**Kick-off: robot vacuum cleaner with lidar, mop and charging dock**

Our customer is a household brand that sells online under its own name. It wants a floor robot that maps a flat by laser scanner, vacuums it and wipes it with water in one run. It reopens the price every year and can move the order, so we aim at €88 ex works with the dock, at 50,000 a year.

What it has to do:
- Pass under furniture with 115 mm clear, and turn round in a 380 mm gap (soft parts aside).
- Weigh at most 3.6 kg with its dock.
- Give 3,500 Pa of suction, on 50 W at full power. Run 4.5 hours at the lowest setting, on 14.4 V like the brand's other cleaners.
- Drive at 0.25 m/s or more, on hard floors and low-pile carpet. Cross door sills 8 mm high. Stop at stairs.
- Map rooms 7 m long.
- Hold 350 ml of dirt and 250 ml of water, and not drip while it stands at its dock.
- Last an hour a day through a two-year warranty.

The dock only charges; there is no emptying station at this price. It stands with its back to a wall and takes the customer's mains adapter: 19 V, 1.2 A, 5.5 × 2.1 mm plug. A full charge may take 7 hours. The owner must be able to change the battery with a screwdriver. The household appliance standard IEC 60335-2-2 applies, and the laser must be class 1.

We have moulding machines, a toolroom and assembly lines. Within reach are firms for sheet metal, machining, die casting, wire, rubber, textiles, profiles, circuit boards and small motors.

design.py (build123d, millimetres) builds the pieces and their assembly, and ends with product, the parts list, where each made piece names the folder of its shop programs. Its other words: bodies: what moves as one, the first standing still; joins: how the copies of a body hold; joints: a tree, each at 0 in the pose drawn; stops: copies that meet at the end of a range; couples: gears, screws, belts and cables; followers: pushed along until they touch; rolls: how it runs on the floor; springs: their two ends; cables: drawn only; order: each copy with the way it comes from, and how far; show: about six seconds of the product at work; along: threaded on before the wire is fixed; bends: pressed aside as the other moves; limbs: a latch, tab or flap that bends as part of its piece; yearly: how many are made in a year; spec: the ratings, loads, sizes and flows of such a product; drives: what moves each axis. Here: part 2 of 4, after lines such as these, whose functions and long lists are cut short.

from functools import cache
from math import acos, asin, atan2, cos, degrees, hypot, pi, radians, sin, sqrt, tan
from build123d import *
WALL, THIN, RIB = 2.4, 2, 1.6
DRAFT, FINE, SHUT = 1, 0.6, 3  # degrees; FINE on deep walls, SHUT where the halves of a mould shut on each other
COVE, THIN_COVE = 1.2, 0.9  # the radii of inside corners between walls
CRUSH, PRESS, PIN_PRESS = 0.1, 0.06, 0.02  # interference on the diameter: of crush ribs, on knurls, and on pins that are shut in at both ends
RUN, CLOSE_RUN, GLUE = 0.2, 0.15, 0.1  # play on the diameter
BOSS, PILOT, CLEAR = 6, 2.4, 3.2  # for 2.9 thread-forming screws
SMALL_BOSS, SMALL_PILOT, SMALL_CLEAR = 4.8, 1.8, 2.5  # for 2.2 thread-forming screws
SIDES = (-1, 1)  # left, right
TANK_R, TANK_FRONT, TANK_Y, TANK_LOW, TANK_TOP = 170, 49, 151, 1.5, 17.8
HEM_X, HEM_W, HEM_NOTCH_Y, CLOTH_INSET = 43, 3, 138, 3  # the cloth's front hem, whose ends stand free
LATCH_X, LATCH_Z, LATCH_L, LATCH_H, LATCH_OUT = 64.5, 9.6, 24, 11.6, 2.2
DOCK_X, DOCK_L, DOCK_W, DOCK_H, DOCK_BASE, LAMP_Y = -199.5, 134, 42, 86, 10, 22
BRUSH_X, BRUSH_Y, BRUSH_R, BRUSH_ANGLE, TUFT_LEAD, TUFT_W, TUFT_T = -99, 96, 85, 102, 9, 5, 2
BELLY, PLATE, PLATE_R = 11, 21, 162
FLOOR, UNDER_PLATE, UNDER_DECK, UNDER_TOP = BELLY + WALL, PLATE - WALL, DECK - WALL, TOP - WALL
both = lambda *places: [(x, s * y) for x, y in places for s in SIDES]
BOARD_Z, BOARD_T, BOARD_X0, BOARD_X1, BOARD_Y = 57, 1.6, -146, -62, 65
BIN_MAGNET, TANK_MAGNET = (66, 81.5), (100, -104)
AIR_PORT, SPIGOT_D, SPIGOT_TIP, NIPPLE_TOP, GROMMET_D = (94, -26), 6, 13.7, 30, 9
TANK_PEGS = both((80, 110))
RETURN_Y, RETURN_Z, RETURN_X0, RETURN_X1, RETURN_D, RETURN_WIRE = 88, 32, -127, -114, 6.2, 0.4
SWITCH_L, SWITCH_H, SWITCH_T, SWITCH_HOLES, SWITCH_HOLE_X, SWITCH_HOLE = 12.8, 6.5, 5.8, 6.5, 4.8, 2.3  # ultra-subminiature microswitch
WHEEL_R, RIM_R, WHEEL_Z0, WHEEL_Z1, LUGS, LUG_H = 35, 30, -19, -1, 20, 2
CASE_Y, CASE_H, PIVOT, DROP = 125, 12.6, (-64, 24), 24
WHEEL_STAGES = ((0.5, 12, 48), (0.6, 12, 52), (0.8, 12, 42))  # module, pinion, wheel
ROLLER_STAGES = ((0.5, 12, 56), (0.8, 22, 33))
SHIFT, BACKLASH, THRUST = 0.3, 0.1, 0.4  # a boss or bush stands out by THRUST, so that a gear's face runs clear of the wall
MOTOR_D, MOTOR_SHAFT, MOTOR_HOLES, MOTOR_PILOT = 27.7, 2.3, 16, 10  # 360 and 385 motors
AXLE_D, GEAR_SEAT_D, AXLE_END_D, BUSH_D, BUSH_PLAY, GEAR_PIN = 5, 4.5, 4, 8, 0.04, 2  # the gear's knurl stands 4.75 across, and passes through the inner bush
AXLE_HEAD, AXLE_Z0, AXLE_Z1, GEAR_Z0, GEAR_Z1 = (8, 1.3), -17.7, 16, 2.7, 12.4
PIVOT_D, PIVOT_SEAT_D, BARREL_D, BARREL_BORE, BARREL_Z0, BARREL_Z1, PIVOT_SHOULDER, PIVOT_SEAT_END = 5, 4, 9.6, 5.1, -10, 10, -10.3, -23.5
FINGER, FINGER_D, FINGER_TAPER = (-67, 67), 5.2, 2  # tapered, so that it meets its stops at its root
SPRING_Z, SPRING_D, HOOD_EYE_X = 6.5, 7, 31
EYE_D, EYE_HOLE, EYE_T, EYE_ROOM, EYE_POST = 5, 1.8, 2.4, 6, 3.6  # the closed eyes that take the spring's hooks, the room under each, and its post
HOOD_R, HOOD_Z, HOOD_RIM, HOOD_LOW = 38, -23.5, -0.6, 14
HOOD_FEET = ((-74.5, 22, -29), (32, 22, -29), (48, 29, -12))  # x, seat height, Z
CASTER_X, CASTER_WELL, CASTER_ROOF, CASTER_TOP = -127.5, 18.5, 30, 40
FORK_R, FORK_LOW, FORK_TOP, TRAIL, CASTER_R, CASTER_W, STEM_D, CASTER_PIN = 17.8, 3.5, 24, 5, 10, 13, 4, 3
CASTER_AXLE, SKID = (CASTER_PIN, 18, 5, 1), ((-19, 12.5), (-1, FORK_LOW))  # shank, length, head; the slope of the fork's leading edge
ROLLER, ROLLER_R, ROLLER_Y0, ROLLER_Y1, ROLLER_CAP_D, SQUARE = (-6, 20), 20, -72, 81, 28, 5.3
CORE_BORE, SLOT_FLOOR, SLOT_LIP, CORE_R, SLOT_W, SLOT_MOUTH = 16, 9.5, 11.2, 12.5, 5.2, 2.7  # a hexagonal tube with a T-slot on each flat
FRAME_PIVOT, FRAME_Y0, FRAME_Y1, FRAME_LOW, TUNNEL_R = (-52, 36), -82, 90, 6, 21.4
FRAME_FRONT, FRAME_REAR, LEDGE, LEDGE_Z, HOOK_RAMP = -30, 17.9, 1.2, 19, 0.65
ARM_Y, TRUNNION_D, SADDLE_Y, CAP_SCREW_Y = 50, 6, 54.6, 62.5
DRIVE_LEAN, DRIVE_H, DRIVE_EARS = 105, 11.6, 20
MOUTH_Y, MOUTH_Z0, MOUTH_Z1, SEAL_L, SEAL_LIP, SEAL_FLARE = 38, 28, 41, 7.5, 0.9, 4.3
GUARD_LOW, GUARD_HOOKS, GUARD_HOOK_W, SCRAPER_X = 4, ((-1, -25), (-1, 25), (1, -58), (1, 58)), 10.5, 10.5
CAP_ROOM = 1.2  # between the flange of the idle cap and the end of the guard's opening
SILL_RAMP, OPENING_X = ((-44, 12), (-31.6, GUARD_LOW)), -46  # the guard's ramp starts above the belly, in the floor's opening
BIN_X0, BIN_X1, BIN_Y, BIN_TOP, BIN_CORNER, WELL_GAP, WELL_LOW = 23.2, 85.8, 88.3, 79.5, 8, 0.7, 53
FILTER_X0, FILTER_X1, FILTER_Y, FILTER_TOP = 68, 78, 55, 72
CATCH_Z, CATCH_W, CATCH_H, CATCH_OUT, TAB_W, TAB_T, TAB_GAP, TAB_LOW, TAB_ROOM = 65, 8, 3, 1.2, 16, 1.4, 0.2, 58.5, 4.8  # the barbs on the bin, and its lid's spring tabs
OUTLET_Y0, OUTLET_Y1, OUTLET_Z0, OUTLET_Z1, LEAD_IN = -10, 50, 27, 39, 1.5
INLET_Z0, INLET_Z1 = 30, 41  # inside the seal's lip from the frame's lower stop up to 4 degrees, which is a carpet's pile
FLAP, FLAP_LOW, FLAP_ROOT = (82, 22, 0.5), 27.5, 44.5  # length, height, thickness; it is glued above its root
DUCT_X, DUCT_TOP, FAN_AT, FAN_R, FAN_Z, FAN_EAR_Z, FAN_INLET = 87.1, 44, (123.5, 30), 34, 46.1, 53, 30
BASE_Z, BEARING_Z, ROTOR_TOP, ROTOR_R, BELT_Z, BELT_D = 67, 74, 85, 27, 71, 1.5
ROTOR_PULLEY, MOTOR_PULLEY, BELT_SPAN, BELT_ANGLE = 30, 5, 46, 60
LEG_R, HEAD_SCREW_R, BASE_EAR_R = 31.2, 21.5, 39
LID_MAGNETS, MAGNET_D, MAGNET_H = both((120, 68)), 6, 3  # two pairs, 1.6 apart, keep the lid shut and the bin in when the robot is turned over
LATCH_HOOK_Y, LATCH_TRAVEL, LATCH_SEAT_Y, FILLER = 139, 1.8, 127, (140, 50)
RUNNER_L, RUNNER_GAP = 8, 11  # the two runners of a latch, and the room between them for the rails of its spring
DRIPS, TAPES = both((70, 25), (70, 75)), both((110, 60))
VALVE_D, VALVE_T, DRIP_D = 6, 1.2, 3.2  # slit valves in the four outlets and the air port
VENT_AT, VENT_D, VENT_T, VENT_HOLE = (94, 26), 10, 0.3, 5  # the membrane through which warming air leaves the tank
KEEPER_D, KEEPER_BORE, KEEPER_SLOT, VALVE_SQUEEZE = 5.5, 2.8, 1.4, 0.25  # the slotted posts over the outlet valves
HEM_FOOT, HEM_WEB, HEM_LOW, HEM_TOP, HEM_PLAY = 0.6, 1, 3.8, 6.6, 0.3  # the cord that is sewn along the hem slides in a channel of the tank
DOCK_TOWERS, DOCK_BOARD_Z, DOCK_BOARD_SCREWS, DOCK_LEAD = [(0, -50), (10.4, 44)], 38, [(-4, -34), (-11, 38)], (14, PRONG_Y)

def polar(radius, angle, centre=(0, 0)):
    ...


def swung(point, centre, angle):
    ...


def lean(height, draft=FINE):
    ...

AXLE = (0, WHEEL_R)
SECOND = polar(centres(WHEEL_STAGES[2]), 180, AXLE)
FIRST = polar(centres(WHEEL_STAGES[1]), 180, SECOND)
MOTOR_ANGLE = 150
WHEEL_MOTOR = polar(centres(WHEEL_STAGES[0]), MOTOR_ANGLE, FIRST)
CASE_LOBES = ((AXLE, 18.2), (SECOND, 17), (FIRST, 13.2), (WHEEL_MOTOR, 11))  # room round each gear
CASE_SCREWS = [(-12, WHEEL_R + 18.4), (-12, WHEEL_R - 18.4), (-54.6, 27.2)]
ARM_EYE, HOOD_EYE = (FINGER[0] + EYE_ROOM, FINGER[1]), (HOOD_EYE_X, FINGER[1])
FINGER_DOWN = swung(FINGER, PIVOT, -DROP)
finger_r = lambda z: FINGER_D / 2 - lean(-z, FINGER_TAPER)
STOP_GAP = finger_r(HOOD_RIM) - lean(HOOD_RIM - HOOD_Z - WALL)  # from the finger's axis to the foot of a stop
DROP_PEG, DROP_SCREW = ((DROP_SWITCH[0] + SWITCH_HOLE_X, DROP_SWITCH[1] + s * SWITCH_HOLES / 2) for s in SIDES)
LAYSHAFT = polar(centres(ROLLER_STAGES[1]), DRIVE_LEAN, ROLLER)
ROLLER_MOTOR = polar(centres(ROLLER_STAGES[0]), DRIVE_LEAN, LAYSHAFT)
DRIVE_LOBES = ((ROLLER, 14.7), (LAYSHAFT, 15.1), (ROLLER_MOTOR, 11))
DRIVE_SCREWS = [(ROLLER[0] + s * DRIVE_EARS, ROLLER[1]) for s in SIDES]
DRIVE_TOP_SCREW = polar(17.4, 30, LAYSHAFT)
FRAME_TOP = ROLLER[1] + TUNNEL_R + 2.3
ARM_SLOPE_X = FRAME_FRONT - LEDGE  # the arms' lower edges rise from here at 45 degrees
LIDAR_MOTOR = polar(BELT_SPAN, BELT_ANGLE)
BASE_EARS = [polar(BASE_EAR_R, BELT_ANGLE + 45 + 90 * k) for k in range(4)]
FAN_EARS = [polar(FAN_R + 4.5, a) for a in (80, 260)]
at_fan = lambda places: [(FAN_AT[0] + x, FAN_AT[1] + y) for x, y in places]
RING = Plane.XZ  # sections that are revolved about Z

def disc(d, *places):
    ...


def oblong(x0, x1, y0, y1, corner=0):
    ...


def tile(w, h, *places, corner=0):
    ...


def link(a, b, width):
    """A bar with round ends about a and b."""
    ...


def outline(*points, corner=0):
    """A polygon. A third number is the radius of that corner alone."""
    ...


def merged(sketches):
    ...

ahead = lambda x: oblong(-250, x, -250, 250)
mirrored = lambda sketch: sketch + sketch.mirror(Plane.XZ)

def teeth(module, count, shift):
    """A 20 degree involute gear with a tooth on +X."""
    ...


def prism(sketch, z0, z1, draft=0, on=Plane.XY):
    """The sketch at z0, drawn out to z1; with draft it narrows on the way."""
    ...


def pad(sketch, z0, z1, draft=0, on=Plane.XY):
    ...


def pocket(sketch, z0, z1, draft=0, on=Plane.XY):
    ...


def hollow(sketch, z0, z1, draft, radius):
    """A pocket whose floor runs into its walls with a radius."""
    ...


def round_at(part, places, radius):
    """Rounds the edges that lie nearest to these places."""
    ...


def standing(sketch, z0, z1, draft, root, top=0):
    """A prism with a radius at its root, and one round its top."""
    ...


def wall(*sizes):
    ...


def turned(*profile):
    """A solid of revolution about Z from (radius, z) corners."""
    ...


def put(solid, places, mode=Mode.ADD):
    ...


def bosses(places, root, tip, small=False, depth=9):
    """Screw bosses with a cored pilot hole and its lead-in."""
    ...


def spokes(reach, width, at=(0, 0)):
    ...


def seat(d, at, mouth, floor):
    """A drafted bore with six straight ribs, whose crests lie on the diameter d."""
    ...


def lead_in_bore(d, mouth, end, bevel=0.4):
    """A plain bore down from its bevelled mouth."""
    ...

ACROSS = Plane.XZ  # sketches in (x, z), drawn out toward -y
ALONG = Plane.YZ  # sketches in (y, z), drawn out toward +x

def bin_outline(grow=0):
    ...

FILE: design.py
# ================================================================ Gears and gearcases
def lobes(rooms, grow=0):
    return merged(disc(2 * (r + grow), at) for at, r in rooms)


def gear_rooms(rooms, top, screws):
    """A round room for each gear, and flats in its corner for the heads of the motor's screws."""
    for room in rooms:
        hollow(lobes([room]), top, THIN, DRAFT, THIN_COVE)
    pocket(disc(5.3, *screws), THIN + THIN_COVE, THIN)


def motor_screws(at, angle):
    return [polar(MOTOR_HOLES / 2, angle + s * 90, at) for s in SIDES]


def big_teeth(stage):
    return teeth(stage[0], stage[2], -SHIFT if stage[1] < 17 else 0)


def small_teeth(stage):
    return teeth(stage[0], stage[1], SHIFT if stage[1] < 17 else 0)


def make_pinion():
    with BuildPart() as p:
        pad(small_teeth(WHEEL_STAGES[0]), 3.4, 8)
        pocket(disc(MOTOR_SHAFT - PRESS), 3.4, 8)
    return p.part


def make_first_gear():
    with BuildPart() as p:
        pad(big_teeth(WHEEL_STAGES[0]), 4.6, 7.6)
        pad(small_teeth(WHEEL_STAGES[1]), 7.6, 12.3)
        pocket(disc(GEAR_PIN + CLOSE_RUN), 4.6, 12.3)
    return p.part


def make_second_gear():
    with BuildPart() as p:
        pad(small_teeth(WHEEL_STAGES[2]), 2.3, 8.7)
        pad(big_teeth(WHEEL_STAGES[1]), 8.7, 11.9)
        pocket(disc(GEAR_PIN + CLOSE_RUN), 2.3, 11.9)
    return p.part


def make_output_gear():
    with BuildPart() as p:
        pad(big_teeth(WHEEL_STAGES[2]), GEAR_Z0, 8.1)
        pocket(disc(27), 8.1, 5.3)
        pad(disc(9), 5.3, GEAR_Z1, FINE)
        pocket(disc(GEAR_SEAT_D - PRESS), GEAR_Z0, GEAR_Z1)
        pocket(disc(AXLE_D + 0.4), GEAR_Z0, 5.3, 10)
    return p.part


def case_outline(rooms=CASE_LOBES, screws=CASE_SCREWS):
    with BuildSketch() as s:
        add(lobes(rooms, 1.8) + disc(SMALL_BOSS + 0.4, *screws))
        fillet([v for v in s.vertices() if any(hypot(v.X - x, v.Y - y) < SMALL_BOSS for x, y in screws)], 1.5)
    return s.sketch


def eye_room(at):
    """The room under an eye, in which the spring's hook curls round."""
    return prism(disc(EYE_ROOM, at), 0, SPRING_Z - EYE_T / 2, SHUT)[0]


def spring_eye(at, way, root):
    """A post, and on it a tongue with a hole that points that way along the spring."""
    x, y = at
    back, low = x - way * (EYE_ROOM / 2 + EYE_POST), SPRING_Z - EYE_T / 2
    post = oblong(back, x, y - EYE_D / 2, y + EYE_D / 2)
    pad(post, low, root, -DRAFT)
    add(eye_room(at), mode=Mode.SUBTRACT)
    pad(post + disc(EYE_D, at) - disc(EYE_HOLE, at), low, low + EYE_T)


def gearcase():
    with BuildPart() as p:
        pad(merged([case_outline(), link(WHEEL_MOTOR, PIVOT, BARREL_D + 0.2), link(CASE_SCREWS[2], PIVOT, 5)]), 0, THIN)
        gusset = merged([link(WHEEL_MOTOR, FINGER, 9), link(FIRST, FINGER, 9), link(polar(12, 60, FIRST), FINGER, 9), link(polar(12, 60, FIRST), ARM_EYE, EYE_ROOM + 2 * WALL)])
        pad(gusset - lobes(CASE_LOBES, 0.5), 0, 2.9)
        pad(case_outline(), THIN, CASE_H, DRAFT)
        pad(link(polar(12, 118, WHEEL_MOTOR), polar(6.5, -62, FINGER), 1.8), THIN, 6, DRAFT)
        pad(link(PIVOT, polar(9, 42, PIVOT), 4.4), THIN, 7.6, DRAFT)  # a web that ties the pivot's barrel to the case
        gear_rooms(CASE_LOBES, CASE_H, motor_screws(WHEEL_MOTOR, MOTOR_ANGLE))
        # Barrel for the pivot pin, the spring's eye, and the finger that meets the stops and the drop switch
        pad(disc(BARREL_D, PIVOT), THIN, BARREL_Z1, FINE)
        pad(disc(BARREL_D, PIVOT), 0, BARREL_Z0, DRAFT)
        spring_eye(ARM_EYE, 1, THIN)
        pad(disc(FINGER_D, FINGER), 0, HOOD_Z - 5, FINGER_TAPER)
        put(lead_in_bore(BARREL_BORE, BARREL_Z1, BARREL_Z0), [PIVOT], Mode.SUBTRACT)
        # Seats of the bush, the gear pins, the motor and the cover's screws
        wall(disc(BUSH_D + 4.4, AXLE), 0, -10, DRAFT, THIN_COVE)
        pad(disc(5.4, SECOND), 0, -2.6)
        pad(disc(5.4, FIRST), THIN, 4.4)
        seat(BUSH_D - CRUSH, AXLE, THIN, -10)
        pocket(disc(GEAR_PIN - PIN_PRESS, SECOND), -1.6, THIN)
        pocket(disc(GEAR_PIN - PIN_PRESS, FIRST), 1, 4.4)
        put(turned((0, -0.7), (GEAR_PIN / 2 - 0.1, -0.7), (GEAR_PIN / 2 + 0.3, 0), (0, 0)), [(*SECOND, THIN), (*FIRST, 4.4)], Mode.SUBTRACT)
        pocket(disc(MOTOR_PILOT + 0.1, WHEEL_MOTOR) + disc(2.7, *motor_screws(WHEEL_MOTOR, MOTOR_ANGLE)), 0, THIN)
        pocket(disc(SMALL_PILOT, *CASE_SCREWS), CASE_H, THIN, FINE)
    return p.part


def gear_cover():
    with BuildPart() as p:
        top = CASE_H + THIN
        pad(case_outline(), CASE_H, top)
        pad(disc(BUSH_D + 4.4, AXLE), top, top + 3.4, DRAFT)
        pad(disc(5.4, FIRST), top, top + 3.6, DRAFT)
        pad(disc(5.4, SECOND), top, top + 1.2)
        pad(disc(5, SECOND), CASE_H, CASE_H - THRUST)
        seat(BUSH_D - CRUSH, AXLE, CASE_H, top + 2)
        pocket(disc(GEAR_PIN + 0.05, FIRST), CASE_H, top + 2.6)
        pocket(disc(GEAR_PIN + 0.05, SECOND), CASE_H - THRUST, top)
        pocket(disc(SMALL_CLEAR, *CASE_SCREWS), CASE_H, top)
    return p.part


def hood_outline(grow=0, low=HOOD_LOW):
    front = FINGER[0] - STOP_GAP
    return merged([disc(2 * (HOOD_R + grow), AXLE) & oblong(0, 60, WHEEL_R, 90), oblong(front - grow, HOOD_R + grow, low, WHEEL_R), oblong(front - grow, 0, WHEEL_R, WHEEL_R + HOOD_R + grow)])


UP = Plane((0, 0, 0), x_dir=(1, 0, 0), z_dir=(0, 1, 0))  # in a wheel module's frame: sketches in (X, -Z), drawn upward


def wheel_hood():
    with BuildPart() as p:
        inner, rim, foot_t = HOOD_Z + WALL, HOOD_RIM, 3
        (fx, fy, fz), (rx, ry, rz), (ex, ey, ez) = HOOD_FEET
        ear = oblong(HOOD_R + 1, ex + 5, ey - lean(ez - inner), ey + foot_t + lean(ez - inner))
        feet = merged(oblong(x - 4.6, x + 4.6, y - lean(HOOD_Z - z), y + foot_t + lean(HOOD_Z - z)) for x, y, z in HOOD_FEET[:2])
        eye_boss = Pos(*HOOD_EYE) * oblong(-EYE_ROOM / 2 - THIN, EYE_ROOM / 2 + EYE_POST + 0.5, -EYE_ROOM / 2 - THIN, EYE_ROOM / 2 + THIN, THIN)
        pad(merged([hood_outline(WALL), oblong(fx - 4.6, fx + 6, HOOD_LOW, fy + 9), ear, eye_boss]), HOOD_Z, inner)
        pad(hood_outline(WALL), inner, rim, FINE)
        with BuildSketch(mode=Mode.PRIVATE) as room:
            add(hood_outline(lean(rim - inner), 0))
            fillet(room.vertices().sort_by_distance(FINGER)[0], THIN)
        hollow(room.sketch, rim, inner, FINE, COVE)
        pad(ear, inner, ez + 5, FINE)
        pad(feet, HOOD_Z, fz - 4.6, FINE)
        # Lower stop, the spring's eye, pivot boss and the drop switch's seat
        stop = FINGER_DOWN[0] + STOP_GAP
        pad(oblong(stop, stop + 2.2, FINGER_DOWN[1] - 3.5, WHEEL_R + HOOD_R + 1), inner, rim, FINE)
        round_at(p.part, [(x, WHEEL_R + HOOD_R, (inner + rim) / 2) for x in (stop, stop + 2.2)], COVE)
        pad(eye_boss, inner, THIN, FINE)
        spring_eye(HOOD_EYE, -1, THIN)
        pad(disc(9, PIVOT) + oblong(-70, PIVOT[0], PIVOT[1] - 3, PIVOT[1] + 3), inner, PIVOT_SHOULDER, FINE)
        pad(disc(SWITCH_HOLE - 0.1, DROP_PEG), HOOD_Z, HOOD_Z - 3)
        pad(link((stop + 2.6, DROP_SCREW[1]), DROP_SCREW, SMALL_BOSS), inner, inner + 5.4, FINE)
        pocket(disc(SMALL_PILOT, DROP_SCREW), HOOD_Z, inner + 5.4, FINE)
        pocket(disc(EYE_ROOM, HOOD_EYE), 0, HOOD_Z, -FINE)
        put(lead_in_bore(PIVOT_SEAT_D - PRESS, PIVOT_SHOULDER, PIVOT_SEAT_END, 0.2), [PIVOT], Mode.SUBTRACT)
        # Ways for the motor and the finger
        places = [swung(FINGER, PIVOT, -DROP * k / 2) for k in range(3)]
        pocket(link(WHEEL_MOTOR, swung(WHEEL_MOTOR, PIVOT, -DROP), MOTOR_D + 1.8), HOOD_Z, inner + COVE)
        pocket(merged(link(a, b, 2 * finger_r(inner) + 0.9) for a, b in zip(places, places[1:])) & hood_outline() & ahead(stop), HOOD_Z, inner + COVE)
        for x, y, z in HOOD_FEET:
            pocket(disc(CLEAR, (x, -z)), y - 1, y + foot_t + 1, on=UP)
    return p.part


def handed(shape):
    """The right-hand piece of a left-hand one."""
    with BuildPart() as p:
        add(shape.mirror(Plane.XZ))
    return p.part


make_left_gearcase, make_left_gear_cover, make_left_hood = cache(gearcase), cache(gear_cover), cache(wheel_hood)


def make_right_gearcase():
    return handed(make_left_gearcase())


def make_right_gear_cover():
    return handed(make_left_gear_cover())


def make_right_hood():
    return handed(make_left_hood())


def wheel_body():
    return turned((0, WHEEL_Z0), (RIM_R, WHEEL_Z0), (RIM_R - lean(WHEEL_Z1 - WHEEL_Z0), WHEEL_Z1), (0, WHEEL_Z1))


def make_wheel():
    with BuildPart() as p:
        web = WHEEL_Z0 + WALL
        add(wheel_body())
        hollow(disc(2 * (RIM_R - 2.3)), WHEEL_Z1, web, DRAFT, COVE)
        pad(disc(AXLE_D + 5), web, -10.3, DRAFT)
        pad(disc(AXLE_HEAD[0] + 4.4), web, AXLE_Z0 + WALL, DRAFT)
        pad(merged(Rot(0, 0, 60 * k) * oblong(4, RIM_R - 1.5, -0.7, 0.7) for k in range(6)), web, web + 4.5, DRAFT)
        pocket(disc(AXLE_D - PRESS), WHEEL_Z0, -10.3)
        pocket(disc(AXLE_HEAD[0] + 0.4), WHEEL_Z0, AXLE_Z0)  # the axle's head lies flush
    return p.part


def make_tyre():
    with BuildPart() as p:
        middle, base = (WHEEL_Z0 + WHEEL_Z1) / 2, WHEEL_R - LUG_H
        for row, edge in enumerate((WHEEL_Z0, WHEEL_Z1)):
            lugs = merged(Rot(0, 0, (k + row / 2) * 360 / LUGS) * oblong(base - 1, WHEEL_R + 1, -3.6, 3.6) for k in range(LUGS))
            pad(disc(2 * base) + (lugs & disc(2 * WHEEL_R)), middle, edge, FINE)
        add(wheel_body(), mode=Mode.SUBTRACT)
    return p.part


def pin_profile(d, length, head_d, head_h, *steps):
    """Head under z = 0, shank upward, with a lead-in at the tip. Each step: where the shank narrows, the length of its cone, and the new diameter."""
    corners = [(0, -head_h), (head_d / 2 - 0.3, -head_h), (head_d / 2, 0.3 - head_h), (head_d / 2, 0), (d / 2, 0)]
    for z, cone, narrower in steps:
        corners += [(d / 2, z), (narrower / 2, z + cone)]
        d = narrower
    return *corners, (d / 2, length - 0.7), (d / 2 - 0.3, length), (0, length)


WHEEL_AXLE = (AXLE_D, AXLE_Z1 - AXLE_Z0, *AXLE_HEAD, (GEAR_Z0 - AXLE_Z0, 0.6, GEAR_SEAT_D), (GEAR_Z1 - 0.6 - AXLE_Z0, 0.6, AXLE_END_D))
PIVOT_HEAD_Z, PIVOT_CLIP_Z = BARREL_Z1 + 0.1, PIVOT_SEAT_END - 0.3
PIVOT_PIN = (PIVOT_D, PIVOT_HEAD_Z - PIVOT_CLIP_Z + 2.5, 8, 1.5, (PIVOT_HEAD_Z - PIVOT_SHOULDER - 0.2, 0.4, PIVOT_SEAT_D))
STEM_SEAT = FORK_TOP - THIN
CASTER_STEM, CLIP_Z = (STEM_D, CASTER_TOP + 3 - STEM_SEAT, 7, 1.3), CASTER_TOP + 0.25
CLIP_D = 3.2  # groove for DIN 6799 3.2
CLIP_GROOVE, PIVOT_GROOVE = ((z, z + 0.65) for z in (CLIP_Z - STEM_SEAT, PIVOT_HEAD_Z - PIVOT_CLIP_Z))


def make_wheel_axle():
    with BuildPart() as p:
        add(turned(*pin_profile(*WHEEL_AXLE)))
    return p.part


def make_pivot_pin():
    with BuildPart() as p:
        add(turned(*pin_profile(*PIVOT_PIN)))
        pocket(disc(PIVOT_D) - disc(CLIP_D), *PIVOT_GROOVE)
    return p.part


def spring(outer, wire, length):
    with BuildPart() as p:
        pad(disc(outer) - disc(outer - 2 * wire), 0, length)
    return p.part


SPRING_ENDS = polar(EYE_HOLE / 2, 0, ARM_EYE), polar(EYE_HOLE / 2, 180, HOOD_EYE)  # where the hooks bear
WHEEL_SPRING = (SPRING_D, 0.9, SPRING_ENDS[1][0] - SPRING_ENDS[0][0])  # outside, wire, fitted length inside the hooks
BUMPER_SPRING = (RETURN_D, RETURN_WIRE, RETURN_X1 - RETURN_X0)
LATCH_SPRING = (6, 0.5, TANK_Y + LATCH_OUT - THIN - LATCH_SEAT_Y)


def make_wheel_spring():
    return spring(*WHEEL_SPRING)


def make_bumper_spring():
    return spring(*BUMPER_SPRING)


def make_latch_spring():
    return spring(*LATCH_SPRING)


# ================================================================ Caster
def make_caster_fork():
    with BuildPart() as p:
        pad(disc(2 * FORK_R), FORK_LOW, FORK_TOP, DRAFT)
        fillet(p.edges().sort_by(Axis.Z)[-1], 2)
        hollow(disc(2 * (FORK_R - 1.7)), FORK_LOW, STEM_SEAT, DRAFT, THIN_COVE)
        wall(mirrored(oblong(-13.5, 13.5, CASTER_W / 2 + 0.15, CASTER_W / 2 + 2.75)) & disc(2 * FORK_R - 3.2), STEM_SEAT, FORK_LOW, FINE, THIN_COVE)
        wall(disc(STEM_D + 4.4), FORK_TOP, CASTER_ROOF, DRAFT, THIN_COVE)
        pocket(disc(STEM_D - PRESS), STEM_SEAT, CASTER_ROOF)
        pocket(outline(*SKID, (SKID[0][0], FORK_LOW)), -FORK_R, FORK_R, on=ACROSS)
        pocket(disc(CASTER_PIN - PRESS, (TRAIL, CASTER_R)), -CASTER_W, CASTER_W, on=ACROSS)
        for side in SIDES:
            pocket(disc(CASTER_AXLE[2] + 0.4, (TRAIL, CASTER_R)), side * CASTER_AXLE[1] / 2, side * FORK_R, on=ACROSS)
    return p.part


def make_caster_wheel():
    with BuildPart() as p:
        half, bore = CASTER_W / 2, (CASTER_PIN + RUN) / 2
        with BuildSketch(RING):
            with BuildLine():
                ThreePointArc((CASTER_R - 1, -half), (CASTER_R, 0), (CASTER_R - 1, half))
                Polyline((CASTER_R - 1, half), (CASTER_R - 2.8, half), (CASTER_R - 3, 1), (3.6, 1), (3.4, half), (bore + lean(half), half), (bore, 0),
                         (bore + lean(half), -half), (3.4, -half), (3.6, -1), (CASTER_R - 3, -1), (CASTER_R - 2.8, -half), (CASTER_R - 1, -half))
            make_face()
        revolve(axis=Axis.Z)
    return p.part


def make_caster_axle():
    with BuildPart() as p:
        add(turned(*pin_profile(*CASTER_AXLE)))
    return p.part


def make_caster_stem():
    with BuildPart() as p:
        add(turned(*pin_profile(*CASTER_STEM)))
        pocket(disc(STEM_D + 1) - disc(CLIP_D), *CLIP_GROOVE)
    return p.part


# ================================================================ Roller, its frame and drive
def tunnel(radius, front, rear, slope):
    """The frame's section: round over the front of the roller, square behind it."""
    (x, z), top = ROLLER, ROLLER[1] + radius
    with BuildSketch() as s:
        with BuildLine():
            Polyline((x - radius, z), (front, FRAME_LOW), (rear, FRAME_LOW), (rear - lean(top - FRAME_LOW, slope), top), (x, top))
            ThreePointArc((x, top), polar(radius, 135, ROLLER), (x - radius, z))
        make_face()
    return s.sketch


def mouth(grow=0):
    return oblong(-MOUTH_Y - grow, MOUTH_Y + grow, MOUTH_Z0 - grow, MOUTH_Z1 + grow, 2 + grow)


def holder_outline(grow=0):
    return merged([disc(14 + 2 * grow, ROLLER), oblong(ROLLER[0] - 7 - grow, ROLLER[0] + 7 + grow, FRAME_LOW, ROLLER[1])])


def make_roller_frame():
    with BuildPart() as p:
        ledge = outline((ARM_SLOPE_X, FRAME_LOW), (FRAME_REAR + LEDGE, FRAME_LOW), (FRAME_REAR + LEDGE - 0.15, LEDGE_Z), (ARM_SLOPE_X + 0.15, LEDGE_Z))
        pad(tunnel(FRAME_TOP - ROLLER[1], FRAME_FRONT, FRAME_REAR, DRAFT) + ledge, -FRAME_Y1, -FRAME_Y0, on=ACROSS)
        # Arms with their trunnions
        tip, top = FRAME_PIVOT[0] - 5, FRAME_PIVOT[1] + 5
        side_view = prism(outline((ARM_SLOPE_X, FRAME_LOW), (tip, FRAME_LOW + ARM_SLOPE_X - tip), (tip + 0.2, top), (ROLLER[0], top), (ROLLER[0], FRAME_LOW)), -70, 70, on=ACROSS)[0]
        add([arm & side_view for arm in prism(mirrored(oblong(-70, 5, ARM_Y - 1.9, ARM_Y + 1.9)), FRAME_LOW, top + 1, FINE)])
        roots = polar(FRAME_TOP - ROLLER[1], 150, ROLLER), (ARM_SLOPE_X, ROLLER[1] - 7)
        round_at(p.part, [(x, s * (ARM_Y + flank * 1.7), z) for x, z in roots for s in SIDES for flank in SIDES], COVE)
        for side in SIDES:
            pad(disc(8.6, FRAME_PIVOT), side * ARM_Y, side * (ARM_Y + 2.6), on=ACROSS)
            pad(disc(TRUNNION_D, FRAME_PIVOT), side * ARM_Y, side * (SADDLE_Y + 3), on=ACROSS)
            pocket(disc(2.6, FRAME_PIVOT), side * (ARM_Y + 0.5), side * (SADDLE_Y + 3), on=ACROSS)
        room = prism(tunnel(TUNNEL_R, FRAME_FRONT + 2.3, FRAME_REAR - 2.2, DRAFT), -100, 100, on=ACROSS)[0]
        room = (room & prism(oblong(-50, 50, FRAME_Y0 + 2.2, FRAME_Y1 - 2.2), FRAME_LOW, 50, FINE)[0]).solid()
        ends = room.faces().sort_by(Axis.Y)
        ridge = room.edges().sort_by_distance((FRAME_REAR, 0, FRAME_TOP))[0]
        add(room.fillet(COVE, [ridge, *(edge for end in (ends[0], ends[-1]) for edge in end.edges().sort_by(Axis.Z)[1:])]), mode=Mode.SUBTRACT)
        pocket(mouth(), 10, 25, on=ALONG)
        # Drive end: pilot hole and bosses. Idle end: a slot for the bearing holder
        pocket(disc(23.2, ROLLER), -FRAME_Y0 - 4, -FRAME_Y0, on=ACROSS)
        pad(disc(SMALL_BOSS + 0.3, *DRIVE_SCREWS), -FRAME_Y0, DRIVE_H - FRAME_Y0, FINE, ACROSS)
        pocket(disc(SMALL_PILOT, *DRIVE_SCREWS), DRIVE_H - FRAME_Y0, -FRAME_Y0, FINE, ACROSS)
        pocket(holder_outline(0.1) & oblong(-50, 50, FRAME_LOW, 50), -FRAME_Y1, 4 - FRAME_Y1, on=ACROSS)
    return p.part


def drive_outline():
    return case_outline(DRIVE_LOBES, [DRIVE_TOP_SCREW])


def make_roller_gearcase():
    with BuildPart() as p:
        pad(drive_outline(), 0, DRIVE_H, DRAFT)
        gear_rooms(DRIVE_LOBES, DRIVE_H, motor_screws(ROLLER_MOTOR, DRIVE_LEAN))
        pad(disc(23, ROLLER), 0, -5, DRAFT)
        pad(disc(5.4, LAYSHAFT), THIN, 3.6)
        seat(19 - CRUSH, ROLLER, -5, 0)  # for a 6800 bearing
        pocket(merged([disc(16.6, ROLLER), disc(MOTOR_PILOT + 0.1, ROLLER_MOTOR), disc(2.7, *motor_screws(ROLLER_MOTOR, DRIVE_LEAN))]), 0, THIN)
        pocket(disc(GEAR_PIN - PIN_PRESS, LAYSHAFT), 1, 3.6)
        pocket(disc(SMALL_PILOT, DRIVE_TOP_SCREW), DRIVE_H, THIN, FINE)
    return p.part


def make_roller_gear_cover():
    with BuildPart() as p:
        top = DRIVE_H + THIN
        pad(drive_outline() + link(*DRIVE_SCREWS, 6.4), DRIVE_H, top)
        pad(disc(5.4, LAYSHAFT), top, top + 4.6, DRAFT)
        pad(disc(BUSH_D + 4.4, ROLLER), top, top + 3.4, DRAFT)
        pocket(disc(GEAR_PIN + 0.05, LAYSHAFT), DRIVE_H, top + 3.6)
        seat(BUSH_D - CRUSH, ROLLER, DRIVE_H, top + 2)
        pocket(disc(SMALL_CLEAR, DRIVE_TOP_SCREW, *DRIVE_SCREWS), DRIVE_H, top)
    return p.part


def make_lay_gear():
    with BuildPart() as p:
        pad(big_teeth(ROLLER_STAGES[0]), 3.8, 6.8)
        pad(small_teeth(ROLLER_STAGES[1]), 6.8, 11.3)
        pocket(disc(12) - disc(5.4), 11.3, 6.8)
        pocket(disc(GEAR_PIN + CLOSE_RUN), 3.8, 11.3)
    return p.part


def make_roller_gear():
    with BuildPart() as p:
        pad(big_teeth(ROLLER_STAGES[1]), 7.4, 11.2)
        pad(disc(12.4), 7.4, 0, DRAFT)
        pad(disc(10 + PRESS / 2), 0, -5)
        pad(disc(9.8), -5, -8.5, DRAFT)
        pad(disc(AXLE_END_D + BUSH_PLAY - CLOSE_RUN), 11.2, DRIVE_H + 3.3)
        pocket(tile(SQUARE, SQUARE), -8.5, 9, FINE)
    return p.part


ROLLER_L = ROLLER_Y1 - ROLLER_Y0
CORE_L, BRUSH_L = ROLLER_L - THIN, ROLLER_L - THIN - 0.6
hexagon = lambda across: [polar(across / sqrt(3), 30 + 60 * k) for k in range(6)]


def core_corners():
    """The outside of the core's section: on each flat, two lips over a T-slot."""
    flank = SLOT_W / 2 + 1.4
    lip = [(SLOT_FLOOR, SLOT_W / 2), (SLOT_LIP, SLOT_W / 2), (SLOT_LIP, SLOT_MOUTH / 2), (CORE_R, SLOT_MOUTH / 2), (CORE_R, flank - 0.8), (CORE_R - 0.8, flank), (SLOT_FLOOR, flank)]
    flat = [*((x, -y) for x, y in lip[::-1]), *lip, hexagon(2 * SLOT_FLOOR)[0]]
    return [swung(at, (0, 0), 60 * k) for k in range(6) for at in flat]


def footed(blade):
    """The section of a flap or a strip of bristles: a T-foot for the core's slot, and a blade of that thickness at its tip."""
    foot, neck = SLOT_W / 2 - 0.1, SLOT_MOUTH / 2 - 0.1
    half = [(SLOT_FLOOR, foot), (SLOT_LIP - 0.1, foot), (SLOT_LIP - 0.1, neck), (CORE_R + 0.5, neck), (ROLLER_R, blade / 2)]
    return [*((x, -y) for x, y in half), *half[::-1]]


FLAP_TIP, BRISTLE_TIP = 1, 2.4


def make_roller_core():
    with BuildPart() as p:
        pad(outline(*core_corners()) - outline(*hexagon(CORE_BORE)), 0, CORE_L)
    return p.part


def make_roller_flap():
    with BuildPart() as p:
        pad(outline(*footed(FLAP_TIP)), 0, BRUSH_L)
    return p.part


def make_roller_bristles():
    with BuildPart() as p:
        pad(outline(*footed(BRISTLE_TIP)), 0, BRUSH_L)
    return p.part


def core_plug():
    """A flange that shuts the core's slots, and a hollow hexagon that is pressed into its bore."""
    pad(disc(ROLLER_CAP_D), 0, THIN)
    pad(outline(*hexagon(CORE_BORE + PRESS)), 0, -3)
    pad(outline(*hexagon(CORE_BORE + PRESS)), -3, -8, 2)
    pocket(disc(CORE_BORE - 3.2), -8, 0, DRAFT)


def make_roller_cap():
    with BuildPart() as p:
        core_plug()
        add(turned((0, THIN), (2.8, THIN), (2.8, 4), (2 + PRESS / 4, 4), (2 + PRESS / 4, 7.6), (1.7, 8), (0, 8)))
        pocket(disc(2), 0, 3.4, 2)
    return p.part


def make_roller_drive_cap():
    with BuildPart() as p:
        core_plug()
        pad(tile(SQUARE + 0.1, SQUARE + 0.1), THIN, THIN + 7, 6)  # tapered, so that the roller tilts out by its idle end
        pocket(disc(2), 0, 5.5)
    return p.part


def make_bearing_holder():
    with BuildPart() as p:
        at_axis = Pos(-ROLLER[0], -ROLLER[1])
        pad(at_axis * holder_outline(1.6), 0, 2.4)
        pad(at_axis * holder_outline(), 2.4, 5.4)
        pocket(disc(9 - PRESS), 0, 4)  # seat of a 684 bearing
        pocket(disc(7), 4, 5.4)
        pocket(oblong(-4.8, 4.8, FRAME_LOW - ROLLER[1] + THIN, -6.6, 1), 0, 3)
    return p.part


def hook_face(side):
    return FRAME_REAR + LEDGE + 0.2 if side > 0 else ARM_SLOPE_X - 0.2


GUARD_END = hook_face(1) + 2.4
REAR_BEVEL = (GUARD_END - 0.8, GUARD_LOW), (GUARD_END, GUARD_LOW + 0.8)

def guard_windows(into_hook=0):
    return merged(oblong(hook_face(s) - s * 2.6, hook_face(s) + s * into_hook, y - GUARD_HOOK_W / 2, y + GUARD_HOOK_W / 2) for s, y in GUARD_HOOKS)


def make_roller_guard():
    with BuildPart() as p:
        # Plate with the ramp that lifts it over a sill, and a bevel for backing off
        tip_x, tip_z = SILL_RAMP[0]
        side_view = outline(*SILL_RAMP, *REAR_BEVEL, (GUARD_END, FRAME_LOW), (hook_face(-1), FRAME_LOW), (tip_x + 1.2, tip_z + 1.4), (tip_x + 0.1, tip_z + 1.4))
        add(prism(side_view, -FRAME_Y1 - 2, 1 - FRAME_Y0, on=ACROSS)[0] & prism(oblong(-60, 60, FRAME_Y0 + 0.5, FRAME_Y1 + 1), GUARD_LOW, LEDGE_Z, DRAFT)[0])
        pad(oblong(SCRAPER_X, SCRAPER_X + RIB, ROLLER_Y0 - 1, ROLLER_Y1 + 1), GUARD_LOW, GUARD_LOW - 1.5)
        pocket(oblong(-22, SCRAPER_X, ROLLER_Y0 - 2, ROLLER_Y1 + THIN + CAP_ROOM, 1) + guard_windows(), GUARD_LOW, LEDGE_Z)
        pad(tile(3.4, 1.6, (FRAME_FRONT + 4.6, FRAME_Y0 + 3.2), (FRAME_FRONT + 4.6, FRAME_Y1 - 3.2)), FRAME_LOW, FRAME_LOW + 3, 3)
        for side, y in GUARD_HOOKS:
            # Each hook bears on the ledge with a ramp, which takes up the play and lets go at a firm pull
            x, crest = hook_face(side), LEDGE_Z + HOOK_RAMP - 0.15
            section = outline(*((x + side * dx, z) for dx, z in ((0, FRAME_LOW), (1.5, FRAME_LOW), (1.1, crest + 2.8), (0.1, crest + 2.8), (-0.95, crest + 0.4), (-0.95, crest), (-0.15, crest - HOOK_RAMP))))
            add(prism(section, -y - 6, 6 - y, on=ACROSS)[0] & prism(tile(20, GUARD_HOOK_W, (x, y)), FRAME_LOW, crest + 4, SHUT)[0])
    return p.part


SCRAPER = (ROLLER_L - 3, 5.8, 1.5)  # length, height, thickness


def make_scraper():
    with BuildPart() as p:
        pad(tile(*SCRAPER[:2], corner=CUT_CORNER), 0, SCRAPER[2])
    return p.part


def make_inlet_bellows():
    """A thin flared lip, 40 Shore A. It is drawn free; the bin rolls its edge outward, and it slides on the bin as the frame floats."""
    with BuildPart() as p:
        pad(mouth(SEAL_FLARE), SEAL_L, 0, 15)
        pocket(mouth(SEAL_FLARE - SEAL_LIP), SEAL_L, 1.2, 15)
        pocket(mouth(), 0, 1.2)
    return p.part


# ================================================================ Side brush
TUFT_ROOT, TUFT_Z, TUFT_SLOPE, TUFT_GRIP = 6, 5.9, 8, 16  # free, a tuft's tip would hang 6 below the floor
HUB_TOP, SHAFT_END = 8.2, 5.4
tuft_place = lambda side, k: Rot(0, 0, 120 * k) * Pos(TUFT_ROOT, side * TUFT_LEAD, TUFT_Z) * Rot(0, TUFT_SLOPE, 0)  # the root leads, the tip trails


def d_shaft(grow=0):
    return disc(4 + grow) & ahead(1.5 + grow / 2)  # 4 mm D shaft


def make_left_brush_hub():
    with BuildPart() as p:
        arms = merged(Rot(0, 0, 120 * k) * oblong(TUFT_ROOT - 2, TUFT_ROOT + TUFT_GRIP, -TUFT_LEAD - 4.2, -TUFT_LEAD + 4.2) for k in range(3))
        pad(disc(2 * (TUFT_LEAD + 3.6)), HUB_TOP, 4, 3)
        pad(arms, HUB_TOP, 3, 3)
        pad(disc(9), HUB_TOP, BELLY - 0.5)
        pocket(d_shaft(0.1), SHAFT_END, BELLY)
        pocket(disc(2.3), 4, SHAFT_END)
        add([tuft_place(-1, k) * prism(oblong(0, 25, -TUFT_W / 2 - 0.05, TUFT_W / 2 + 0.05), TUFT_T / 2, -5)[0] for k in range(3)], mode=Mode.SUBTRACT)
    return p.part


def make_brush_tuft():
    """Drawn as it lies: straight in its slot, then bent against the floor, on which its last third sweeps."""
    root = tuft_place(0, 0)
    clamp = (root * Pos(TUFT_GRIP, 0, 0)).position
    floor = TUFT_T / 2
    lands = clamp.X + (clamp.Z - floor) / tan(radians(TUFT_SLOPE / 2))
    with BuildPart() as p:
        with BuildLine() as path:
            held = Line(root.position, clamp)
            TangentArc(clamp, (lands, 0, floor), tangent=held % 1)
            Line((lands, 0, floor), (BRUSH_R, 0, floor))
        with BuildSketch(Plane(path.line @ 0, x_dir=(0, 1, 0), z_dir=path.line % 0)):
            Rectangle(TUFT_W, TUFT_T)
        sweep()
    return p.part


def make_right_brush_hub():
    return handed(make_left_brush_hub())


# ================================================================ Bin, duct and seals
BIN_FLOOR, BIN_MID = PLATE + THIN, (BIN_X0 + BIN_X1) / 2


def outlet(grow=0):
    return oblong(OUTLET_Y0 - grow, OUTLET_Y1 + grow, OUTLET_Z0 - grow, OUTLET_Z1 + grow, 2 + grow)


TAB_LEAN = lean(BIN_TOP - TAB_LOW - 3)
BIN_WALLS = ((BIN_X0, -1), (BIN_X1, 1))  # front and rear: x, and the way out


def catch_window():
    return oblong(-CATCH_W / 2 - 0.3, CATCH_W / 2 + 0.3, CATCH_Z - 0.15, CATCH_Z + CATCH_H + 0.5)


def inlet():
    return oblong(-MOUTH_Y, MOUTH_Y, INLET_Z0, INLET_Z1, 2)


bin_front = lambda z: BIN_X0 + THIN + lean(BIN_TOP - z, DRAFT)  # the insides of its front and rear walls
bin_back = lambda z: BIN_X1 - THIN - lean(BIN_TOP - z, DRAFT)


def make_bin():
    with BuildPart() as p:
        pad(bin_outline(), BIN_TOP, PLATE + LEAD_IN, DRAFT)
        pad(bin_outline(-lean(BIN_TOP - PLATE - LEAD_IN, DRAFT)), PLATE + LEAD_IN, PLATE, 45)  # leads it in past both seals
        hollow(bin_outline(-THIN), BIN_TOP, BIN_FLOOR, DRAFT, THIN_COVE)
        # Rails that wedge the filter against the rear wall
        rear = BIN_X1 - THIN + 0.8
        rail = outline((FILTER_X0 - 2.1, FILTER_Y - 4), (FILTER_X0, FILTER_Y - 4), (FILTER_X0, FILTER_Y), (rear, FILTER_Y), (rear, FILTER_Y + 2.1), (FILTER_X0 - 2.1, FILTER_Y + 2.1))
        pad(mirrored(rail), BIN_FLOOR, FILTER_TOP, FINE)
        round_at(p.part, [(bin_back(FILTER_MID), s * y, FILTER_MID) for s in SIDES for y in (FILTER_Y, FILTER_Y + 2.1)], THIN_COVE)
        pad(disc(9, BIN_MAGNET) - disc(MAGNET_D + GLUE, BIN_MAGNET), BIN_FLOOR, BIN_FLOOR + MAGNET_H)
        pocket(inlet(), BIN_X0 - 1, BIN_X0 + 4, on=ALONG)
        pocket(outlet(), BIN_X1 - 4, BIN_X1 + 1, on=ALONG)
        for x, way in BIN_WALLS:
            barb = ((-1, CATCH_Z), (CATCH_OUT, CATCH_Z), (CATCH_OUT, CATCH_Z + 0.6), (-0.3, CATCH_Z + CATCH_H), (-1, CATCH_Z + CATCH_H))
            pad(outline(*((x + way * out, z) for out, z in barb)), -CATCH_W / 2, CATCH_W / 2, on=ACROSS)
    return p.part


def make_bin_lid():
    with BuildPart() as p:
        top, grips = BIN_TOP + THIN, both((46, 24))
        pad(bin_outline(), BIN_TOP, top)
        pad(bin_outline(-THIN - 0.15), BIN_TOP, FILTER_TOP + 0.5, DRAFT)
        pocket(bin_outline(-THIN - 1.6), FILTER_TOP + 0.5, BIN_TOP, DRAFT)
        pad(oblong(FILTER_X0 + 1, FILTER_X0 + 2.6, -FILTER_Y - 2, FILTER_Y + 2), BIN_TOP, FILTER_TOP + 0.1, DRAFT)
        wall(tile(28, 24, *grips, corner=7), BIN_TOP, top - 13, 3, THIN_COVE, THIN + THIN_COVE)
        hollow(tile(24, 20, *grips, corner=5), top, top - 11, 3, THIN_COVE)
        # Two spring tabs hang outside the bin and drop over its barbs; a fingertip under the flared end lets each go
        inside, outside = TAB_GAP, TAB_GAP + TAB_T
        for x, way in BIN_WALLS:
            tab = ((-1, top), (outside - 0.1, top), (outside, BIN_TOP), (outside + TAB_LEAN, TAB_LOW + 3), (outside + 1.8, TAB_LOW + 0.8), (outside + 1.8, TAB_LOW), (inside + 1.8, TAB_LOW),
                   (inside + TAB_LEAN, TAB_LOW + 3), (inside, BIN_TOP), (-1, BIN_TOP))
            pad(outline(*((x + way * out, z) for out, z in tab)), -TAB_W / 2, TAB_W / 2, on=ACROSS)
            pocket(catch_window(), x, x + way * TAB_ROOM, on=ALONG)
    return p.part


def make_inlet_flap():
    """It hangs inside the inlet. The air lifts it; with the fan off it falls shut, and keeps the dirt in."""
    with BuildPart() as p:
        pad(tile(*FLAP[:2], corner=CUT_CORNER), 0, FLAP[2])
    return p.part


def duct_outline():
    return outline((DUCT_X - 0.2, -16), (134, -16), (155, 10), (152, 45), (136, 75), (DUCT_X - 0.2, 75), corner=4)


def make_fan_duct():
    with BuildPart() as p:
        pad(duct_outline(), PLATE, DUCT_TOP, DRAFT)
        hollow(outline((DUCT_X + 1.8, -14), (133, -14), (153, 10.6), (150, 44.4), (134.8, 73), (DUCT_X + 1.8, 73), corner=2), PLATE, DUCT_TOP - THIN, DRAFT, THIN_COVE)
        pocket(disc(FAN_INLET, FAN_AT), DUCT_TOP - THIN, DUCT_TOP)
        pocket(outlet(), DUCT_X - 1, DUCT_X + 4, on=ALONG)
        bosses(at_fan(FAN_EARS), DUCT_TOP, FAN_EAR_Z)
    return p.part


GASKET_T, GASKET_SQUEEZED, GASKET_W, CUT_CORNER, FOAM, CUSHION = 3, 2.1, 4, 2, (40, 44, 10), (110, 18, 2)
GASKET_HOLE = (OUTLET_Y1 - OUTLET_Y0, OUTLET_Z1 - OUTLET_Z0)
BIN_GASKET, FAN_GASKET_D = [side + 2 * GASKET_W for side in GASKET_HOLE], FAN_INLET + 2 * GASKET_W
FILTER_MID, FILTER_GASKET = (BIN_FLOOR + FILTER_TOP) / 2, (2 * FILTER_Y - 0.4, FILTER_TOP - BIN_FLOOR - 0.4)
FILTER_WINDOW = [side - 2 * GASKET_W for side in FILTER_GASKET]


def make_bin_gasket():
    with BuildPart() as p:
        pad(tile(*BIN_GASKET, corner=2 * CUT_CORNER) - tile(*GASKET_HOLE, corner=CUT_CORNER), 0, GASKET_T)
    return p.part


def make_filter_gasket():
    with BuildPart() as p:
        pad(tile(*FILTER_GASKET, corner=CUT_CORNER) - tile(*FILTER_WINDOW, corner=CUT_CORNER), 0, GASKET_T)
    return p.part


def make_fan_gasket():
    with BuildPart() as p:
        pad(disc(FAN_GASKET_D) - disc(FAN_INLET), 0, GASKET_T)
    return p.part


def make_battery_pad():
    with BuildPart() as p:
        pad(tile(*CUSHION[:2], corner=CUT_CORNER), 0, CUSHION[2])
    return p.part


def make_exhaust_foam():
    with BuildPart() as p:
        pad(tile(*FOAM[:2], corner=CUT_CORNER), 0, FOAM[2])
    return p.part


# ================================================================ Lidar
def lidar_motor_screws():
    return motor_screws(LIDAR_MOTOR, BELT_ANGLE)


def make_lidar_base():
    with BuildPart() as p:
        low = BASE_Z - WALL
        pad(merged([disc(68), link((0, 0), LIDAR_MOTOR, 28), *(link((0, 0), at, 9) for at in BASE_EARS)]), low, BASE_Z)
        add(turned((0, low), (14, low), (14, BASE_Z), (11.6, BASE_Z, COVE), (11.5, BEARING_Z), (9.85, BEARING_Z), (9.75, BEARING_Z + 7), (0, BEARING_Z + 7)))
        pad(disc(20 + CRUSH) & spokes(22, 1.2), BEARING_Z, BEARING_Z + 6.4)  # ribs for a 6804 bearing
        pocket(disc(18), low, BEARING_Z - 1, DRAFT)
        pocket(disc(16.2), BEARING_Z - 1, BEARING_Z + 7, FINE)
        pocket(merged([disc(CLEAR, *BASE_EARS), disc(6.3, LIDAR_MOTOR), disc(2.2, *lidar_motor_screws())]), low, BASE_Z)
    return p.part


def groove(pitch, depth=1.75):
    """Corners of a groove for the round belt, from below."""
    root = pitch - BELT_D / 2
    return (root + depth, BELT_Z - 1.25), (root, BELT_Z - 0.45), (root, BELT_Z + 0.45), (root + depth, BELT_Z + 1.25)


PULLEY_LOW, PULLEY_TOP = BELT_Z - 2, BELT_Z + 2
HEAD_SCREWS = both((0, HEAD_SCREW_R))


def make_lidar_rotor():
    with BuildPart() as p:
        under = ROTOR_TOP - THIN
        add(turned((3, ROTOR_TOP), (3, under), (14.6, under, THIN_COVE), (14.7, BEARING_Z), (18, BEARING_Z), (18.1, under, THIN_COVE),
                   (ROTOR_R - 2, under, THIN_COVE), (ROTOR_R - 1.8, PULLEY_TOP - 1), (ROTOR_R + 0.4, PULLEY_TOP - 1.2), (ROTOR_R + 0.5, PULLEY_LOW), (ROTOR_PULLEY + 1, PULLEY_LOW), *groove(ROTOR_PULLEY),
                   (ROTOR_PULLEY + 1, PULLEY_TOP), (ROTOR_R, PULLEY_TOP + 0.4, THIN_COVE), (ROTOR_R - 0.2, ROTOR_TOP)))
        seat(32 - CRUSH, (0, 0), BEARING_Z, BEARING_Z + 7)  # for a 6804 bearing
        pad(disc(SMALL_BOSS - 0.2, *HEAD_SCREWS), under, under - 5, DRAFT)
        pocket(disc(SMALL_PILOT, *HEAD_SCREWS), ROTOR_TOP, under - 5, FINE)
    return p.part


def make_lidar_pulley():
    with BuildPart() as p:
        add(turned((1 - PRESS / 2, PULLEY_LOW), (MOTOR_PULLEY + 1, PULLEY_LOW), *groove(MOTOR_PULLEY), (MOTOR_PULLEY + 1, PULLEY_TOP), (1 - PRESS / 2, PULLEY_TOP)))
    return p.part


# ================================================================ Mop module
TANK_FLOOR, TANK_ROOF, DISH_Z, MAGNET_Z = TANK_LOW + THIN, TANK_TOP - THIN, TANK_TOP - 1.6, TANK_TOP - 3.2
VALVE_Z, AIR_VALVE_Z = TANK_LOW + 1.5, -4.6  # in the floor; in the air seal


def tank_outline(inset=0, corner=1):
    with BuildSketch() as s:
        add(disc(2 * (TANK_R - inset)).rotate(Axis.Z, 180) & oblong(TANK_FRONT + inset, 250, inset - TANK_Y, TANK_Y - inset))
        fillet(s.vertices(), max(2.5 - inset, corner))
    return s.sketch


def latch_outline(grow=0):
    return tile(LATCH_L + 2 * grow, LATCH_H + 2 * grow, corner=LATCH_H / 2 - 0.3 + grow)


def latch_notch():
    """Its flanks spread downward"""
    half, top = LATCH_L / 2 + 0.2, LATCH_Z + 0.6
    return Pos(LATCH_X, LATCH_Z) * latch_outline(0.2) + outline(*((LATCH_X + s * (half + lean(top - z, SHUT)), z) for s, z in ((-1, 0), (1, 0), (1, top), (-1, top))))


def along_hem(*section):
    """A section drawn out along the tank's front, with ends that lean inward."""
    ends = outline(*((s * (HEM_NOTCH_Y - lean(z - TANK_LOW, SHUT)), z) for s, z in ((-1, 0), (1, 0), (1, TANK_TOP), (-1, TANK_TOP))))
    return prism(outline(*section), -TANK_Y, TANK_Y, on=ACROSS)[0] & prism(ends, 0, TANK_R, on=ALONG)[0]


def hem_channel():
    front, roof = HEM_X - HEM_PLAY, HEM_TOP + HEM_PLAY
    return along_hem((front - 0.1, TANK_LOW), (front, roof, THIN_COVE), (TANK_FRONT, roof, THIN_COVE), (TANK_FRONT + 0.05, TANK_FLOOR), (TANK_FRONT + 2, TANK_FLOOR), (TANK_FRONT + 2, TANK_LOW))


@cache
def tank_skin():
    with BuildPart() as p:
        pad(tank_outline(), TANK_LOW, TANK_TOP - 0.6, DRAFT)
        pad(tank_outline(lean(TANK_TOP - 0.6 - TANK_LOW, DRAFT)), TANK_TOP - 0.6, TANK_TOP, 45)
    return p.part


def make_tank():
    with BuildPart() as p:
        add(tank_skin())
        # A channel along the front, into which the cloth's hem slides from the side; the floor's lip closes it from below
        nose, top, leaning = HEM_X - HEM_PLAY - THIN, HEM_TOP + HEM_PLAY + THIN, lambda x, z: (x + lean(z - TANK_LOW, DRAFT), z)
        add(along_hem((nose, TANK_LOW), (*leaning(nose, top), THIN + THIN_COVE), (*leaning(TANK_FRONT, top), THIN_COVE), leaning(TANK_FRONT, top + THIN), (TANK_FRONT + 1, top + THIN), (TANK_FRONT + 1, TANK_LOW)))
        add(hem_channel(), mode=Mode.SUBTRACT)
        pocket(tank_outline(1.1), TANK_LOW, TANK_FLOOR)
        hollow(tank_outline(2.2, 1.5), TANK_FLOOR, TANK_ROOF, DRAFT, THIN_COVE)
        # Dry rooms of the latches, and baffles
        reach = LATCH_L / 2 + 0.25
        room = oblong(TANK_FRONT + 1, LATCH_X + reach + 1.8, LATCH_SEAT_Y - 1.8, TANK_Y - 1.6) - oblong(LATCH_X - reach, LATCH_X + reach, LATCH_SEAT_Y + lean(TANK_ROOF - LATCH_Z), TANK_Y + 2, 1.5)
        rails = merged(oblong(LATCH_X + s * 3.3, LATCH_X + s * 4.7, LATCH_SEAT_Y - 1, LATCH_SEAT_Y + 8) for s in SIDES)
        add(standing(mirrored(room), TANK_ROOF, TANK_FLOOR, FINE, THIN_COVE) & prism(tank_outline(1.5), TANK_FLOOR, TANK_TOP)[0])
        pad(merged([mirrored(rails), mirrored(oblong(80, 125, 44.3, 45.7)), oblong(110, 160, -0.7, 0.7)]), TANK_ROOF, TANK_FLOOR, FINE)
        for side in SIDES:
            pocket(latch_notch(), side * (TANK_Y - 4), side * (TANK_Y + 1), on=ACROSS)
        # Posts that hold the rims of the outlet valves on their seats; the water enters by their slots
        pad(disc(KEEPER_D, *DRIPS) - disc(KEEPER_BORE, *DRIPS) - tile(2 * KEEPER_D, KEEPER_SLOT, *DRIPS), TANK_ROOF, VALVE_Z + VALVE_T - VALVE_SQUEEZE, FINE)
        # Pegs, filler, air inlet and the magnet's dry pocket
        put(turned((0, TANK_TOP), (4.4, TANK_TOP), (4.4, UNDER_PLATE), (3, UNDER_PLATE), (3, PLATE), (2.2, PLATE + 3), (0, PLATE + 3)), TANK_PEGS)
        pocket(disc(2.6, *TANK_PEGS), TANK_ROOF, PLATE + 1.4, DRAFT)
        dishes = lambda grow: link(FILLER, (FILLER[0], FILLER[1] + 9), 19 + 2 * grow) + disc(GROMMET_D + 5 + 2 * grow, AIR_PORT)  # with room for a fingertip beside the plug
        pad(dishes(THIN), TANK_ROOF, DISH_Z - THIN)
        pocket(dishes(0), TANK_TOP, DISH_Z)
        pad(disc(9.6, TANK_MAGNET), TANK_ROOF, MAGNET_Z - RIB)
        pocket(disc(MAGNET_D + GLUE, TANK_MAGNET), TANK_TOP, MAGNET_Z)
        pocket(merged([disc(12, FILLER), disc(GROMMET_D, AIR_PORT), disc(VENT_HOLE, VENT_AT)]), DISH_Z - THIN, TANK_TOP)
        pocket(disc(VENT_D + 2 * RUN, VENT_AT), TANK_TOP, TANK_ROOF + RIB)  # the membrane lies sunk, clear of the chassis
        pocket(mirrored(oblong(LATCH_X - 5.2, LATCH_X + 5.2, LATCH_HOOK_Y - LATCH_TRAVEL, LATCH_HOOK_Y + 2.2)), TANK_ROOF, TANK_TOP)
    return p.part


def make_tank_floor():
    with BuildPart() as p:
        pad(tank_outline(1.2) + tile(LATCH_L + 0.9, 2 * TANK_Y, (LATCH_X, 0)), TANK_LOW, TANK_FLOOR)
        pocket(tile(20.4, 60.4, *TAPES), TANK_LOW, TANK_LOW + 0.6)
        pad(oblong(HEM_X + HEM_WEB + HEM_PLAY, TANK_FRONT + 2, 0.2 - HEM_NOTCH_Y, HEM_NOTCH_Y - 0.2), TANK_LOW + HEM_FOOT + 0.2, TANK_FLOOR)
        # Seats of the outlet valves
        pad(disc(VALVE_D + 3, *DRIPS), TANK_FLOOR, VALVE_Z + VALVE_T)
        pocket(disc(VALVE_D - CRUSH, *DRIPS), VALVE_Z, VALVE_Z + VALVE_T)
        pocket(disc(DRIP_D, *DRIPS), TANK_LOW, VALVE_Z)
    return p.part


def make_mop_latch():
    """Z runs outward from the back of its hook."""
    with BuildPart() as p:
        length, catch = TANK_Y + LATCH_OUT - LATCH_HOOK_Y, PLATE + 0.3 - LATCH_Z
        pad(latch_outline(), 0, length, FINE)
        fillet(p.edges().group_by(Axis.Z)[-1], 0.6)
        pocket(latch_outline(-1.8), 0, length - THIN, FINE)
        # Runners, which keep it from tilting and jamming when the chassis meets its hook
        pad(latch_outline(), 0, -RUNNER_L, FINE)
        pocket(latch_outline(lean(RUNNER_L) - 1.8), -RUNNER_L, 0, FINE)
        pocket(tile(RUNNER_GAP, 2 * LATCH_H), -RUNNER_L, 0, FINE)
        # Hook
        pad(outline((LATCH_H / 2 - 1, 0), (catch + 3, 0), (catch + 3, 1.4), (catch + 0.6, 3.6), (catch, 3.6), (catch, 2.2), (LATCH_H / 2 - 1, 2.2)), -5, 5, on=ALONG)
    return p.part


def make_filler_plug():
    with BuildPart() as p:
        add(turned((0, 1.4), (9, 1.4), (9, 0), (6.2, 0), (6.2, -2.2), (6.6, -2.8), (5.6, -5), (4.2, -5), (4.2, 0), (0, 0)))
    return p.part


def make_air_seal():
    """A grommet in the tank's roof that grips the air spigot from the side. A slit valve in its foot stays shut unless the pump runs."""
    with BuildPart() as p:
        outer, bore, foot = GROMMET_D / 2 + 0.2, SPIGOT_D / 2 - 0.2, AIR_VALVE_Z - 1.2
        seat_r, seat_top = (VALVE_D - CRUSH) / 2, AIR_VALVE_Z + VALVE_T
        add(turned((bore + 0.6, 1.4), (outer + 1.8, 1.4), (outer + 1.8, 0), (outer, 0), (outer, -2.2), (outer + 0.4, -2.8), (outer - 0.6, foot), (DRIP_D / 2, foot), (DRIP_D / 2, AIR_VALVE_Z),
                   (seat_r, AIR_VALVE_Z), (seat_r, seat_top), (bore, seat_top), (bore, 0.8)))
    return p.part


def hem_corners():
    """The section of the hem's cord: a foot for the seam, a web, and the bead that lies on the floor's lip."""
    web, back, sole = HEM_X + HEM_WEB, HEM_X + HEM_W + 0.6, TANK_LOW + HEM_FOOT
    return [(HEM_X, TANK_LOW), (TANK_FRONT - 0.5, TANK_LOW), (TANK_FRONT - 0.5, sole), (web, sole), (web, HEM_LOW), (back, HEM_LOW), (back, HEM_TOP - 1.2), (back - 1.2, HEM_TOP), (HEM_X + 0.8, HEM_TOP), (HEM_X, HEM_TOP - 0.8)]


def make_hem_cord():
    with BuildPart() as p:
        pad(outline(*hem_corners()), -HEM_NOTCH_Y, HEM_NOTCH_Y)
    return p.part


def make_mop_cloth():
    with BuildPart() as p:
        hem = oblong(HEM_X, HEM_X + HEM_W, CLOTH_INSET - TANK_Y, TANK_Y - CLOTH_INSET) + oblong(HEM_X, TANK_FRONT + 2 * CLOTH_INSET, -HEM_NOTCH_Y, HEM_NOTCH_Y)
        pad(tank_outline(CLOTH_INSET) + hem, 0, TANK_LOW)
    return p.part


# ================================================================ Dock
def dock_outline(inset=0):
    reach = (DOCK_L - DOCK_W) / 2
    return link((0, -reach), (0, reach), DOCK_W - 2 * inset)


DOCK_INLAY, DOCK_SOCKET_Z = 4.2, DOCK_BOARD_Z + BOARD_T + 6.5
DOCK_ROOF, DOCK_GATE = DOCK_H - 0.4 - RIB, (0, 0)
